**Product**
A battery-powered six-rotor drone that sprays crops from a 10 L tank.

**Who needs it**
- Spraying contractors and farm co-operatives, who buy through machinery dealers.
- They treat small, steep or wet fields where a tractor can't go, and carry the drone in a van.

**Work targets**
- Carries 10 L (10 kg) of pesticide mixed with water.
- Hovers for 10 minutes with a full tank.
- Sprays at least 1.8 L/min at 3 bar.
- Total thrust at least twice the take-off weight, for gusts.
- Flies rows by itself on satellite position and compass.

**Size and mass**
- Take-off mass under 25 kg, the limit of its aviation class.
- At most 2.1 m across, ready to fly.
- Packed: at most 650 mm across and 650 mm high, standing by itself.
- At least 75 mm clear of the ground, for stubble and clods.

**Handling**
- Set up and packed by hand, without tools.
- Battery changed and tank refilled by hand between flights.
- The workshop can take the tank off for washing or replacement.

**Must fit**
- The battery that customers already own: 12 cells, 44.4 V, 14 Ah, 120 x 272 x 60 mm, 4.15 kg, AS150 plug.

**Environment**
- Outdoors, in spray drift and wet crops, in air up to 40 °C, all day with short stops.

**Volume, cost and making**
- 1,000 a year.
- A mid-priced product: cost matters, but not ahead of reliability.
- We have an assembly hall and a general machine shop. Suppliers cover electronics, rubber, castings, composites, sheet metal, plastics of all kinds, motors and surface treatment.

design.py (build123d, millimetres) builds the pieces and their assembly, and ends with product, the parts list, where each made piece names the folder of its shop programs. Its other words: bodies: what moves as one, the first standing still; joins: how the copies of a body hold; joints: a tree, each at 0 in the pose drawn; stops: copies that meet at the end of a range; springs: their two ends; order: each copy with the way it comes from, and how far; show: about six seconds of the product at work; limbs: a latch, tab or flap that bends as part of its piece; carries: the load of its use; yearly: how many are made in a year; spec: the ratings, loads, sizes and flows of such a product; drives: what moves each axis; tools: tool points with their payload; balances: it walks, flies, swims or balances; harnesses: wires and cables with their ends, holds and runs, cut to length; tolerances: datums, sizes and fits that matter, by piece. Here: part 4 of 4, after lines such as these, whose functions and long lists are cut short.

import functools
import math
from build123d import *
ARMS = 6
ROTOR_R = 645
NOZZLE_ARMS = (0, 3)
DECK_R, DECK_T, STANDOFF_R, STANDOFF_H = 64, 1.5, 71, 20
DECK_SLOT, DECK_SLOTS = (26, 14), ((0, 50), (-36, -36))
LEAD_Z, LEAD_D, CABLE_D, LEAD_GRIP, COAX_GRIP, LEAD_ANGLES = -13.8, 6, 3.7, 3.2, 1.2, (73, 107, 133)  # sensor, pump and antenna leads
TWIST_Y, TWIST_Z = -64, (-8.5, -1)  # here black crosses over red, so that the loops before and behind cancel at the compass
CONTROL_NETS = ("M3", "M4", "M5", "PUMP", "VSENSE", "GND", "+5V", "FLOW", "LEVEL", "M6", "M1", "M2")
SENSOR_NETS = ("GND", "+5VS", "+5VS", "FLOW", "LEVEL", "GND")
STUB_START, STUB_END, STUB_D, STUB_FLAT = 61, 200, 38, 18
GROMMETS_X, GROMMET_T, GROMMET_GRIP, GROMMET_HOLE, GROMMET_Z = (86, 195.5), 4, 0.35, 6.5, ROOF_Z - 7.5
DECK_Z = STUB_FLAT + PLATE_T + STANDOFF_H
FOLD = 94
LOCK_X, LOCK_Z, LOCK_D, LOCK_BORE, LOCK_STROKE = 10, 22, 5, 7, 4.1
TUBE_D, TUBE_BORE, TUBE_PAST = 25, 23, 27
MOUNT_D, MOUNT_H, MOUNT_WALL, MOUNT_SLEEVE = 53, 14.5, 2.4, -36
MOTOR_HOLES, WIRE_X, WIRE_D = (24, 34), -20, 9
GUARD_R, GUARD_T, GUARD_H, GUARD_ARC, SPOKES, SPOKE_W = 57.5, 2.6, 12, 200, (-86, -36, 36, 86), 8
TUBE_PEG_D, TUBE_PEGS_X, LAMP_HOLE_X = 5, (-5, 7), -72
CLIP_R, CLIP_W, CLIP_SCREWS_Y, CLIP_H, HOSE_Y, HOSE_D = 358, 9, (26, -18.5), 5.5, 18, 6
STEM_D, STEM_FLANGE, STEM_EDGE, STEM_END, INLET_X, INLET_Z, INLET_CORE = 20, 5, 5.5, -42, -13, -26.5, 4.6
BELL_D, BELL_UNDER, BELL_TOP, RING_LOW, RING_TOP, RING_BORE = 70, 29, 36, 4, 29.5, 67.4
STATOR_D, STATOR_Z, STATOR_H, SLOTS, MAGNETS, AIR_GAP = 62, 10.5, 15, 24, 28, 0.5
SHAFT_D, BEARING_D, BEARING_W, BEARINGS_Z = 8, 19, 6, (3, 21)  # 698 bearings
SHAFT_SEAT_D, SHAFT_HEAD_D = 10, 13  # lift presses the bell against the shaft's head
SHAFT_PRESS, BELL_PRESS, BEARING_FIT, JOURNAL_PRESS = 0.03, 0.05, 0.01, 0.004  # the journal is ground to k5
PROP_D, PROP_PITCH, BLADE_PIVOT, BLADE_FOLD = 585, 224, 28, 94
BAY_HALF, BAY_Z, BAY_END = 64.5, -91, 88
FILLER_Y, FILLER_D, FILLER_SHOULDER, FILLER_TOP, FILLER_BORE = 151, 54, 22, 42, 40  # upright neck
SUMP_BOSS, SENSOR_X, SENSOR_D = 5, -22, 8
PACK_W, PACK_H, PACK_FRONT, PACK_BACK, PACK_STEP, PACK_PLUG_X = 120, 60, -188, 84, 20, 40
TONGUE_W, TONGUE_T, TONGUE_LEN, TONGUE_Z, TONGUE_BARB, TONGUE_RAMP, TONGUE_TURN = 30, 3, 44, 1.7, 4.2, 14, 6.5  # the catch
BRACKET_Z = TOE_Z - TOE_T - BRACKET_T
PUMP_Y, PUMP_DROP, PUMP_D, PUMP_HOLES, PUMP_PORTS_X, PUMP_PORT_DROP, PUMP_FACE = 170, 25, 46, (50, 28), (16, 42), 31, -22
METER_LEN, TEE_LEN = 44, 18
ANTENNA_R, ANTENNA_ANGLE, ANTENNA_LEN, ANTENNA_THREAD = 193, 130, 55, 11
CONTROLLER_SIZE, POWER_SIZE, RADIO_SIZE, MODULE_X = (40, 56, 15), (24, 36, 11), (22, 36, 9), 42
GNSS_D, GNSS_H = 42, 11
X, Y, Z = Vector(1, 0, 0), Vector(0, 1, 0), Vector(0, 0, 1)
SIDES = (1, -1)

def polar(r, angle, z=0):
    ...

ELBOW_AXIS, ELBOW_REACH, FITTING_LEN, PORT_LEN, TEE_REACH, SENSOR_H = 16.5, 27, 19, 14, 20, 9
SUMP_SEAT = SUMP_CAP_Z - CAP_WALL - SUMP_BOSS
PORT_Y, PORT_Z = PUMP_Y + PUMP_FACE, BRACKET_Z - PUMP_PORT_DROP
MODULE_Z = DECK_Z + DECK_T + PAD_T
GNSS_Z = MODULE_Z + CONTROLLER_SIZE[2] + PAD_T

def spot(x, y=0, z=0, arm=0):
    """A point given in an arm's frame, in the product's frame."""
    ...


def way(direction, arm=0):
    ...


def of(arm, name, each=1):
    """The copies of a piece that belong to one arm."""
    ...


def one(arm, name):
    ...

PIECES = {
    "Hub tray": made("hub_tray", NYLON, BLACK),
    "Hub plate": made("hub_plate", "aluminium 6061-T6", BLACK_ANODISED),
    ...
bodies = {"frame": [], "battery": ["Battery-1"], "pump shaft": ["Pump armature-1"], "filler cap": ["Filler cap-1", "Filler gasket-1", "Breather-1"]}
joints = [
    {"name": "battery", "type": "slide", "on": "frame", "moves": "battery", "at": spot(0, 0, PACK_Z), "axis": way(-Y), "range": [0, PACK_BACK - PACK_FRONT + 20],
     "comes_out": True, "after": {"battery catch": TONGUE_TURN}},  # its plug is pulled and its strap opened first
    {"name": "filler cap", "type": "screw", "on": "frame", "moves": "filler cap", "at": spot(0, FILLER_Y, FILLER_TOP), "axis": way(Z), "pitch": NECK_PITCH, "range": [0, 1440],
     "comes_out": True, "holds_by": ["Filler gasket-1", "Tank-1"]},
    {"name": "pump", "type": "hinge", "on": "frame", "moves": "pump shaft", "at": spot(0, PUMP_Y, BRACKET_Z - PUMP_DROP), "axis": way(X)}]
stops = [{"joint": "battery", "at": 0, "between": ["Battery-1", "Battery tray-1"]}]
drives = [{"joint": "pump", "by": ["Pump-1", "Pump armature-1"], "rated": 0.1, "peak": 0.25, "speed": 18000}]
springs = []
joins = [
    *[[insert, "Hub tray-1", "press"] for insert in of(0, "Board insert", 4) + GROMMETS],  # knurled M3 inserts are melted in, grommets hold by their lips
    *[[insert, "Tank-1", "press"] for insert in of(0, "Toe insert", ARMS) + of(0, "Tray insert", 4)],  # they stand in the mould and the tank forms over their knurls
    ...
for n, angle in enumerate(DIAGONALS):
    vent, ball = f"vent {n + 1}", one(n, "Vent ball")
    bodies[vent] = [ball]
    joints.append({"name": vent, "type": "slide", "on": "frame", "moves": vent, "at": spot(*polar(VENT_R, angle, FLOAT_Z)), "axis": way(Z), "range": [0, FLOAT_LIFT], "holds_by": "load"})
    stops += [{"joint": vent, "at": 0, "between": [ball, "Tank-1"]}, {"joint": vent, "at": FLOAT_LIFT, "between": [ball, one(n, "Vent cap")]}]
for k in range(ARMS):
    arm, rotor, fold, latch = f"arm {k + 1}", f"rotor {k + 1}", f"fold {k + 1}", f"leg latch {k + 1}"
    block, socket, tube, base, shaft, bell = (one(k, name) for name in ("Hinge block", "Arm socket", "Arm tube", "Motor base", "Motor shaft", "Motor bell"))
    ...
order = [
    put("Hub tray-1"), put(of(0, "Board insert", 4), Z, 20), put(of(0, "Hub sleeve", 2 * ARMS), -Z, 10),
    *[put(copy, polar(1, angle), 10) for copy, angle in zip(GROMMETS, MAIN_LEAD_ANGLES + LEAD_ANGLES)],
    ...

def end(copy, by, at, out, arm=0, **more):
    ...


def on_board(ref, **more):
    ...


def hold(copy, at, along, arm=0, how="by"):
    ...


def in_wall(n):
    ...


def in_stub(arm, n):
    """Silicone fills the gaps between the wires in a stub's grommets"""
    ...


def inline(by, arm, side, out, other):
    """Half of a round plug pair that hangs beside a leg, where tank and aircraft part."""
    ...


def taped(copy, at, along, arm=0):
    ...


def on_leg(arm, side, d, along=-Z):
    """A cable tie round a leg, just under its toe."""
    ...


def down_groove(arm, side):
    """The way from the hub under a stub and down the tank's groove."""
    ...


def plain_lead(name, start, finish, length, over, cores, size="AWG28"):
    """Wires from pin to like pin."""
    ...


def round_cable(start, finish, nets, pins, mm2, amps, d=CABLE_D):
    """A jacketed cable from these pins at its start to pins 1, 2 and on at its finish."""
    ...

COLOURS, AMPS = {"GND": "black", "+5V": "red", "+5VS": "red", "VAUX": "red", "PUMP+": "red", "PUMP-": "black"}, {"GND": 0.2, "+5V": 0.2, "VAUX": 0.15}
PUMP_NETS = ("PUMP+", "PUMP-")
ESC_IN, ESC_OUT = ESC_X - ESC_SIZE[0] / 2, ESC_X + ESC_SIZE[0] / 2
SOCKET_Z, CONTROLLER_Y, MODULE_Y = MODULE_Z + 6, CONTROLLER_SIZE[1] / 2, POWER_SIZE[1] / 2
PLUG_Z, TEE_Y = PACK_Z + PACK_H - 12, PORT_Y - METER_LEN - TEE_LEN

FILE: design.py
harnesses = [
    {"name": "Battery lead", "after": "Distribution board-1",
     "ends": {"red": on_board("J1", out=way(Z - 3 * Y + X)), "black": on_board("J6", out=way(2 * Z - 2 * Y - X)),
              "pack": end("Battery-1", "AS150", (PACK_PLUG_X, PACK_FRONT + PACK_STEP, PLUG_Z), -Y, row=way(-X), after="Battery-1", fitted_in_place=True)},
     "holds": {"plus": in_wall(0), "minus": in_wall(1)},
     "runs": [{"via": ["red", 54, spot(0, TWIST_Y, TWIST_Z[0]), "plus"], "dressed": True}, ["plus", 185, spot(-2, -180, -8), spot(16, -220, -20), "pack"],
              {"via": ["black", 58, spot(0, TWIST_Y, TWIST_Z[1]), "minus"], "dressed": True}, ["minus", 175, spot(-12, -180, -20), spot(10, -214, -32), "pack"]],
     "wires": [["VBAT", "red.1", "pack.1", "16 mm2 silicone red", 70], ["GND", "black.1", "pack.2", "16 mm2 silicone black", 70]]},
    plain_lead("Control lead", on_board("J2"), end("Flight controller-1", "JST GH 12", (0, CONTROLLER_Y, SOCKET_Z), Y, row=way(X)), 75, (*DECK_SLOTS[0], DECK_Z), CONTROL_NETS),
    plain_lead("Module feed", on_board("J5"), end("Power module-1", "JST XH 2", (-MODULE_X, -MODULE_Y, SOCKET_Z), -Y, row=way(X)), 68, (*DECK_SLOTS[1], DECK_Z), ("VAUX", "GND"), "AWG24"),
    plain_lead("Controller supply", end("Power module-1", "lead", (-MODULE_X, MODULE_Y, SOCKET_Z), Y),
               end("Flight controller-1", "JST GH 2", (-14, CONTROLLER_Y, SOCKET_Z), Y, row=way(X)), 55, (-28, 44, SOCKET_Z), ("+5V", "GND"), "AWG26"),
    plain_lead("Radio lead", end("Radio receiver-1", "lead", (MODULE_X, MODULE_Y, SOCKET_Z - 1), Y),
               end("Flight controller-1", "JST GH 4", (13.5, CONTROLLER_Y, SOCKET_Z), Y, row=way(X)), 55, (28, 44, SOCKET_Z), ("+5V", "TX>RX", "RX>TX", "GND")),
    plain_lead("GNSS lead", end("GNSS receiver-1", "lead", (0, -GNSS_D / 2, GNSS_Z + 3), -Y),
               end("Flight controller-1", "JST GH 4", (0, -CONTROLLER_Y, SOCKET_Z - 1), -Y, row=way(X)), 38, (0, -41, SOCKET_Z + 6), ("+5V", "CANH", "CANL", "GND")),
    {"name": "Pump lead", "after": "@tank",
     "ends": {"board": on_board("J4", fitted_in_place=True), "plug": inline("M8 2", 2, -1, Z, "Pump tail")},
     "holds": {"wall": in_wall(3)},
     "runs": [["board", 66, spot(-14, 66, 8), "wall", 106, *down_groove(2, -1)[:2], "plug"]],
     "cables": [round_cable("board", "plug", PUMP_NETS, (1, 2), 0.34, 1)]},
    {"name": "Pump tail", "after": "@tank",
     "ends": {"plug": inline("M8 2", 2, -1, -Z, "Pump lead"), "pump": end("Pump-1", "lead", (-58, PUMP_Y - 16, BRACKET_Z - PUMP_DROP - 2), -X)},
     "holds": {"leg": on_leg(2, -1, CABLE_D)},
     "runs": [["plug", 32, "leg", 34, "pump"]],
     "cables": [round_cable("plug", "pump", PUMP_NETS, (1, 2), 0.34, 1)]},
    {"name": "Sensor lead", "after": "@tank",
     "ends": {"board": on_board("J3", fitted_in_place=True), "plug": inline("M8 6", 1, 1, Z, "Sensor tail")},
     "holds": {"wall": in_wall(2)},
     "runs": [["board", 66, spot(14, 66, 5), "wall", 106, *down_groove(1, 1)[:2], "plug"]],
     "cables": [round_cable("board", "plug", SENSOR_NETS, range(1, 7), 0.08, 0.02)]},
    {"name": "Sensor tail", "after": "@tank",
     "ends": {"plug": inline("M8 6", 1, 1, -Z, "Sensor lead"), "flow": end("Flow meter-1", "lead", (PUMP_PORTS_X[1] + 16, PORT_Y - METER_LEN / 2, PORT_Z), X),
              "level": end("Level sensor-1", "lead", (SENSOR_X + 3.2, -3.2, SUMP_SEAT - SENSOR_H + 3), X - Y)},
     "holds": {"leg": on_leg(1, 1, CABLE_D), "elbow": hold("Sump elbow-1", (10.2, ELBOW_REACH - 10, SUMP_SEAT - ELBOW_AXIS), -Y, how="tie")},
     "runs": [["plug", 32, "leg", 58, "flow"], ["leg", 180, spot(62, 110, -186), spot(30, 60, -200), "elbow", 62, spot(-2, -16, -200), "level"]],
     "cables": [round_cable("plug", to, SENSOR_NETS, pins, 0.08, 0.02, d=2.2) for to, pins in (("flow", (2, 4, 1)), ("level", (3, 5, 6)))]},
    {"name": "Antenna lead", "after": "GNSS receiver-1",
     "ends": {"radio": end("Radio receiver-1", "U.FL", (MODULE_X, 5 - MODULE_Y, MODULE_Z + RADIO_SIZE[2]), Z, exit=way(Y), fitted_in_place=True),
              "antenna": end("Antenna-1", "SMA", polar(ANTENNA_R, ANTENNA_ANGLE, BRACKET_Z + ANTENNA_THREAD), Z)},
     "holds": {"wall": in_wall(4), "deck": taped("Deck-1", (-40, 42, DECK_Z + DECK_T + 0.8), -X - Y / 2)},
     "runs": [["radio", 148, spot(38, 42, 56), spot(0, 60, 50), "deck", 115, spot(-68, 24, 32), spot(-44, 26, 18), spot(-52, 48, -12), "wall", 166, *down_groove(2, 1), "antenna"]],
     "cables": [{"kind": "coax", "d": 1.4, "from": "radio", "to": "antenna"}]},
    {"name": "Suction hose", "after": "@tank",
     "ends": {"sump": end("Sump elbow-1", "fitting", (0, ELBOW_REACH, SUMP_SEAT - ELBOW_AXIS), Y), "pump": end("Pump-1", "fitting", (PUMP_PORTS_X[0], PORT_Y - PORT_LEN, PORT_Z), -Y)},
     "runs": [["sump", 118, "pump"]], "cables": [{"kind": "clear PU hose 10x6.5", "d": 10, "from": "sump", "to": "pump"}]}]

for k in range(ARMS):
    esc = one(k, "Speed controller")
    plugged = {"row": way(Y, k), "fitted_in_place": True, "after": of(k, "Stub grommet", 2)[1]}  # plugs and grommet go into the open stub together, before the arm
    harnesses.append({
        "name": f"Feed {k + 1}", "after": "Board screw-1",
        "ends": {"power": on_board(f"J{11 + k}", fitted_in_place=True, keyed="each lead reaches only its own socket"),
                 "signal": on_board(f"J{21 + k}", keyed="each lead reaches only its own socket"), "esc": end(esc, "lead", (ESC_IN, 0, GROMMET_Z), -X, k)},
        "holds": {"grommet": in_stub(k, 0)},
        "runs": [{"via": ["power", 85, spot(40, 0, 25, k), spot(STUB_START, 0, GROMMET_Z, k), "grommet"], "cover": "twisted"}, ["grommet", 17, "esc"], ["signal", 52, "grommet"]],
        "wires": [["GND", "power.1", "esc.1", "AWG14 silicone black", 12], ["VBAT", "power.2", "esc.2", "AWG14 silicone red", 12],
                  [f"M{k + 1}", "signal.1", "esc.3", "AWG26 silicone white", 0.01], ["GND", "signal.2", "esc.4", "AWG26 silicone black", 0.01]]})
    motor_lead = {
        "name": f"Motor lead {k + 1}", "after": one(k, "Pivot nut"),
        "ends": {"esc": end(esc, "MR60", (ESC_OUT, 0, GROMMET_Z + 2.4), X, k, **plugged),
                 "motor": end(one(k, "Stator winding"), "lead", (ROTOR_R + WIRE_X, 0, MOUNT_H + STATOR_Z - 3), -Z, k)},
        "holds": {"grommet": in_stub(k, 1)},
        "runs": [["esc", 6.6, "grommet", 466, spot(STUB_END + 10, 0, 2, k), spot(CLIP_R, 0, 0, k), spot(ROTOR_R + WIRE_X - 20, 0, -3, k), "motor"]],
        "wires": [[phase, f"esc.{n}", f"motor.{n}", f"AWG14 silicone {colour}", 20] for n, (phase, colour) in enumerate(zip("UVW", ("black", "yellow", "red")), 1)]}
    harnesses.append(motor_lead)
    if k in NOZZLE_ARMS:
        s = NOZZLE_ARMS.index(k)
        side = SIDES[s]
        motor_lead["ends"] |= {"light": end(esc, "JST SM 2", (ESC_OUT, 0, GROMMET_Z - 5), X, k, **plugged),
                               "lamp": {"board": one(s, "Lamp board"), "ref": "J1", "out": way(-X, k)}}
        motor_lead["holds"]["tube"] = hold(one(k, "Arm tube"), (ROTOR_R + LAMP_HOLE_X + 9, 0, -TUBE_D / 2 - 1.3), X, k, "tie")
        motor_lead["runs"].append(["light", 11.5, "grommet", 413, spot(STUB_END + 12, 6, -2, k), spot(CLIP_R, 5, -6, k), spot(ROTOR_R + LAMP_HOLE_X - 12, 0, -8, k), "tube", 13.5, "lamp"])
        motor_lead["wires"] += [[net, f"light.{n}", f"lamp.{n}", f"AWG26 silicone {COLOURS[net]}", 0.085] for n, net in enumerate(("+5V", "GND"), 1)]
        harnesses += [
            {"name": f"Spray hose {s + 1}", "after": "@tank",
             "ends": {"tee": end("Tee-1", "fitting", (PUMP_PORTS_X[1] + side * TEE_REACH, TEE_Y, PORT_Z), X * side),
                      "nozzle": end(one(s, "Hose fitting"), "fitting", (ROTOR_R + INLET_X - FITTING_LEN, 0, INLET_Z), -X, k)},
             "holds": {"leg": on_leg(k, side, HOSE_D, X + 1.5 * Z), "clip": hold(of(s, "Hose clip", 2)[0], (CLIP_R, side * HOSE_Y, 0), X, k)},
             "runs": [["tee", (155, 230)[s], spot(130, side * 35, -171, k), "leg", 249, spot(245, side * 30, -48, k), "clip", 260, "nozzle"]],
             "cables": [{"kind": "clear PU hose 6x4", "d": HOSE_D, "from": "tee", "to": "nozzle"}]}]


def every(kind, value):
    return {joint["name"]: value for joint in joints if joint["name"].startswith(kind)}


product = {
    "name": "Agricultural sprayer hexacopter drone, 10 L",
    "yearly": 1000,
    "pieces": PIECES,
    "bodies": bodies,
    "joins": joins,
    "joints": joints,
    "stops": stops,
    "springs": springs,
    "drives": drives,
    "limbs": [{"name": "battery catch", "of": "Battery tray-1", "box": [[-TONGUE_W / 2 - 1, PACK_FRONT - 2 * TONGUE_RAMP, -1], [TONGUE_W / 2 + 1, PACK_FRONT + TONGUE_LEN - 2, 12]],
               "at": spot(0, PACK_FRONT + TONGUE_LEN - 2, BAY_Z + TONGUE_Z + TONGUE_T / 2), "axis": [1, 0, 0], "range": [0, TONGUE_TURN]}],
    "tolerances": {
        "Motor shaft": {"features": [{"at": [(SHAFT_D + JOURNAL_PRESS) / 2, 0, STATOR_Z], "size": "js5", "ra": 0.4},
                                     {"at": [(SHAFT_SEAT_D + SHAFT_PRESS) / 2, 0, BELL_UNDER + 2], "size": "js5"}]},
        "Motor base": {"features": [{"at": [0, 0, z + BEARING_W / 2], "size": "JS6"} for z in BEARINGS_Z]},
        "Motor bell": {"features": [{"at": [(RING_BORE + BELL_PRESS) / 2, 0, RING_TOP - 1], "size": "js6"}]},
        "Rotor ring": {"features": [{"at": [RING_BORE / 2, 0, STATOR_H], "size": "JS6"}]}},
    "harnesses": harnesses,
    "order": order,
    "balances": True,
    "tools": [{"on": "Tank-1", "at": spot(0, 18, -81), "payload_kg": 10}],  # the middle of the liquid, which balances the battery
    "carries": [{"on": ["Tank-1"], "newtons": 98}],
    "spec": {"grams": 13250,  # 9.1 kg of aircraft and the 4.15 kg battery
             "volts": 44.4, "watts": 3100, "run_hours": 0.17, "rpm": 4000, "use": "outdoor, wet",
             # The liquid is pesticide mixed with water
             "flows": [{"of": "water", "bar": 0.02, "in": spot(0, FILLER_Y, FILLER_TOP - 1), "out": spot(0, ELBOW_REACH - 1, SUMP_SEAT - ELBOW_AXIS)},  # the vented tank
                       {"of": "water", "bar": 3, "in": spot(PUMP_PORTS_X[0], PORT_Y - PORT_LEN + 1, PORT_Z), "out": spot(PUMP_PORTS_X[1] + TEE_REACH - 1, TEE_Y, PORT_Z), "bore": 3},
                       {"of": "water", "bar": 3, "in": spot(ROTOR_R + INLET_X - FITTING_LEN + 1, 0, INLET_Z), "out": spot(ROTOR_R, 0, STEM_END - 18), "bore": 2.5}],
             "loads": [{"on": "Motor base-1", "newtons": 88, "way": [0, 0, 1]},  # peak thrust of one rotor
                       {"on": "Motor mount-1", "newtons": 45, "way": [-1, 0, 0], "at": spot(ROTOR_R + GUARD_R, 0, GUARD_H / 2)},  # folded, it stands on three of its guards
                       {"in": "Nozzle stem-1", "bar": 3}, {"in": "Sump cap-1", "bar": 0.02}]},
    "show": [{"move": every("blade", BLADE_FOLD), "seconds": 1.2},
             {"move": {**every("rotor", 2160), "pump": 2160}, "seconds": 3, "steady": True, "light": True},
             {"move": every("blade", 0), "seconds": 1},
             {"move": every("lock", LOCK_STROKE), "seconds": 0.3},
             {"move": every("fold", FOLD), "seconds": 1.5}],
}
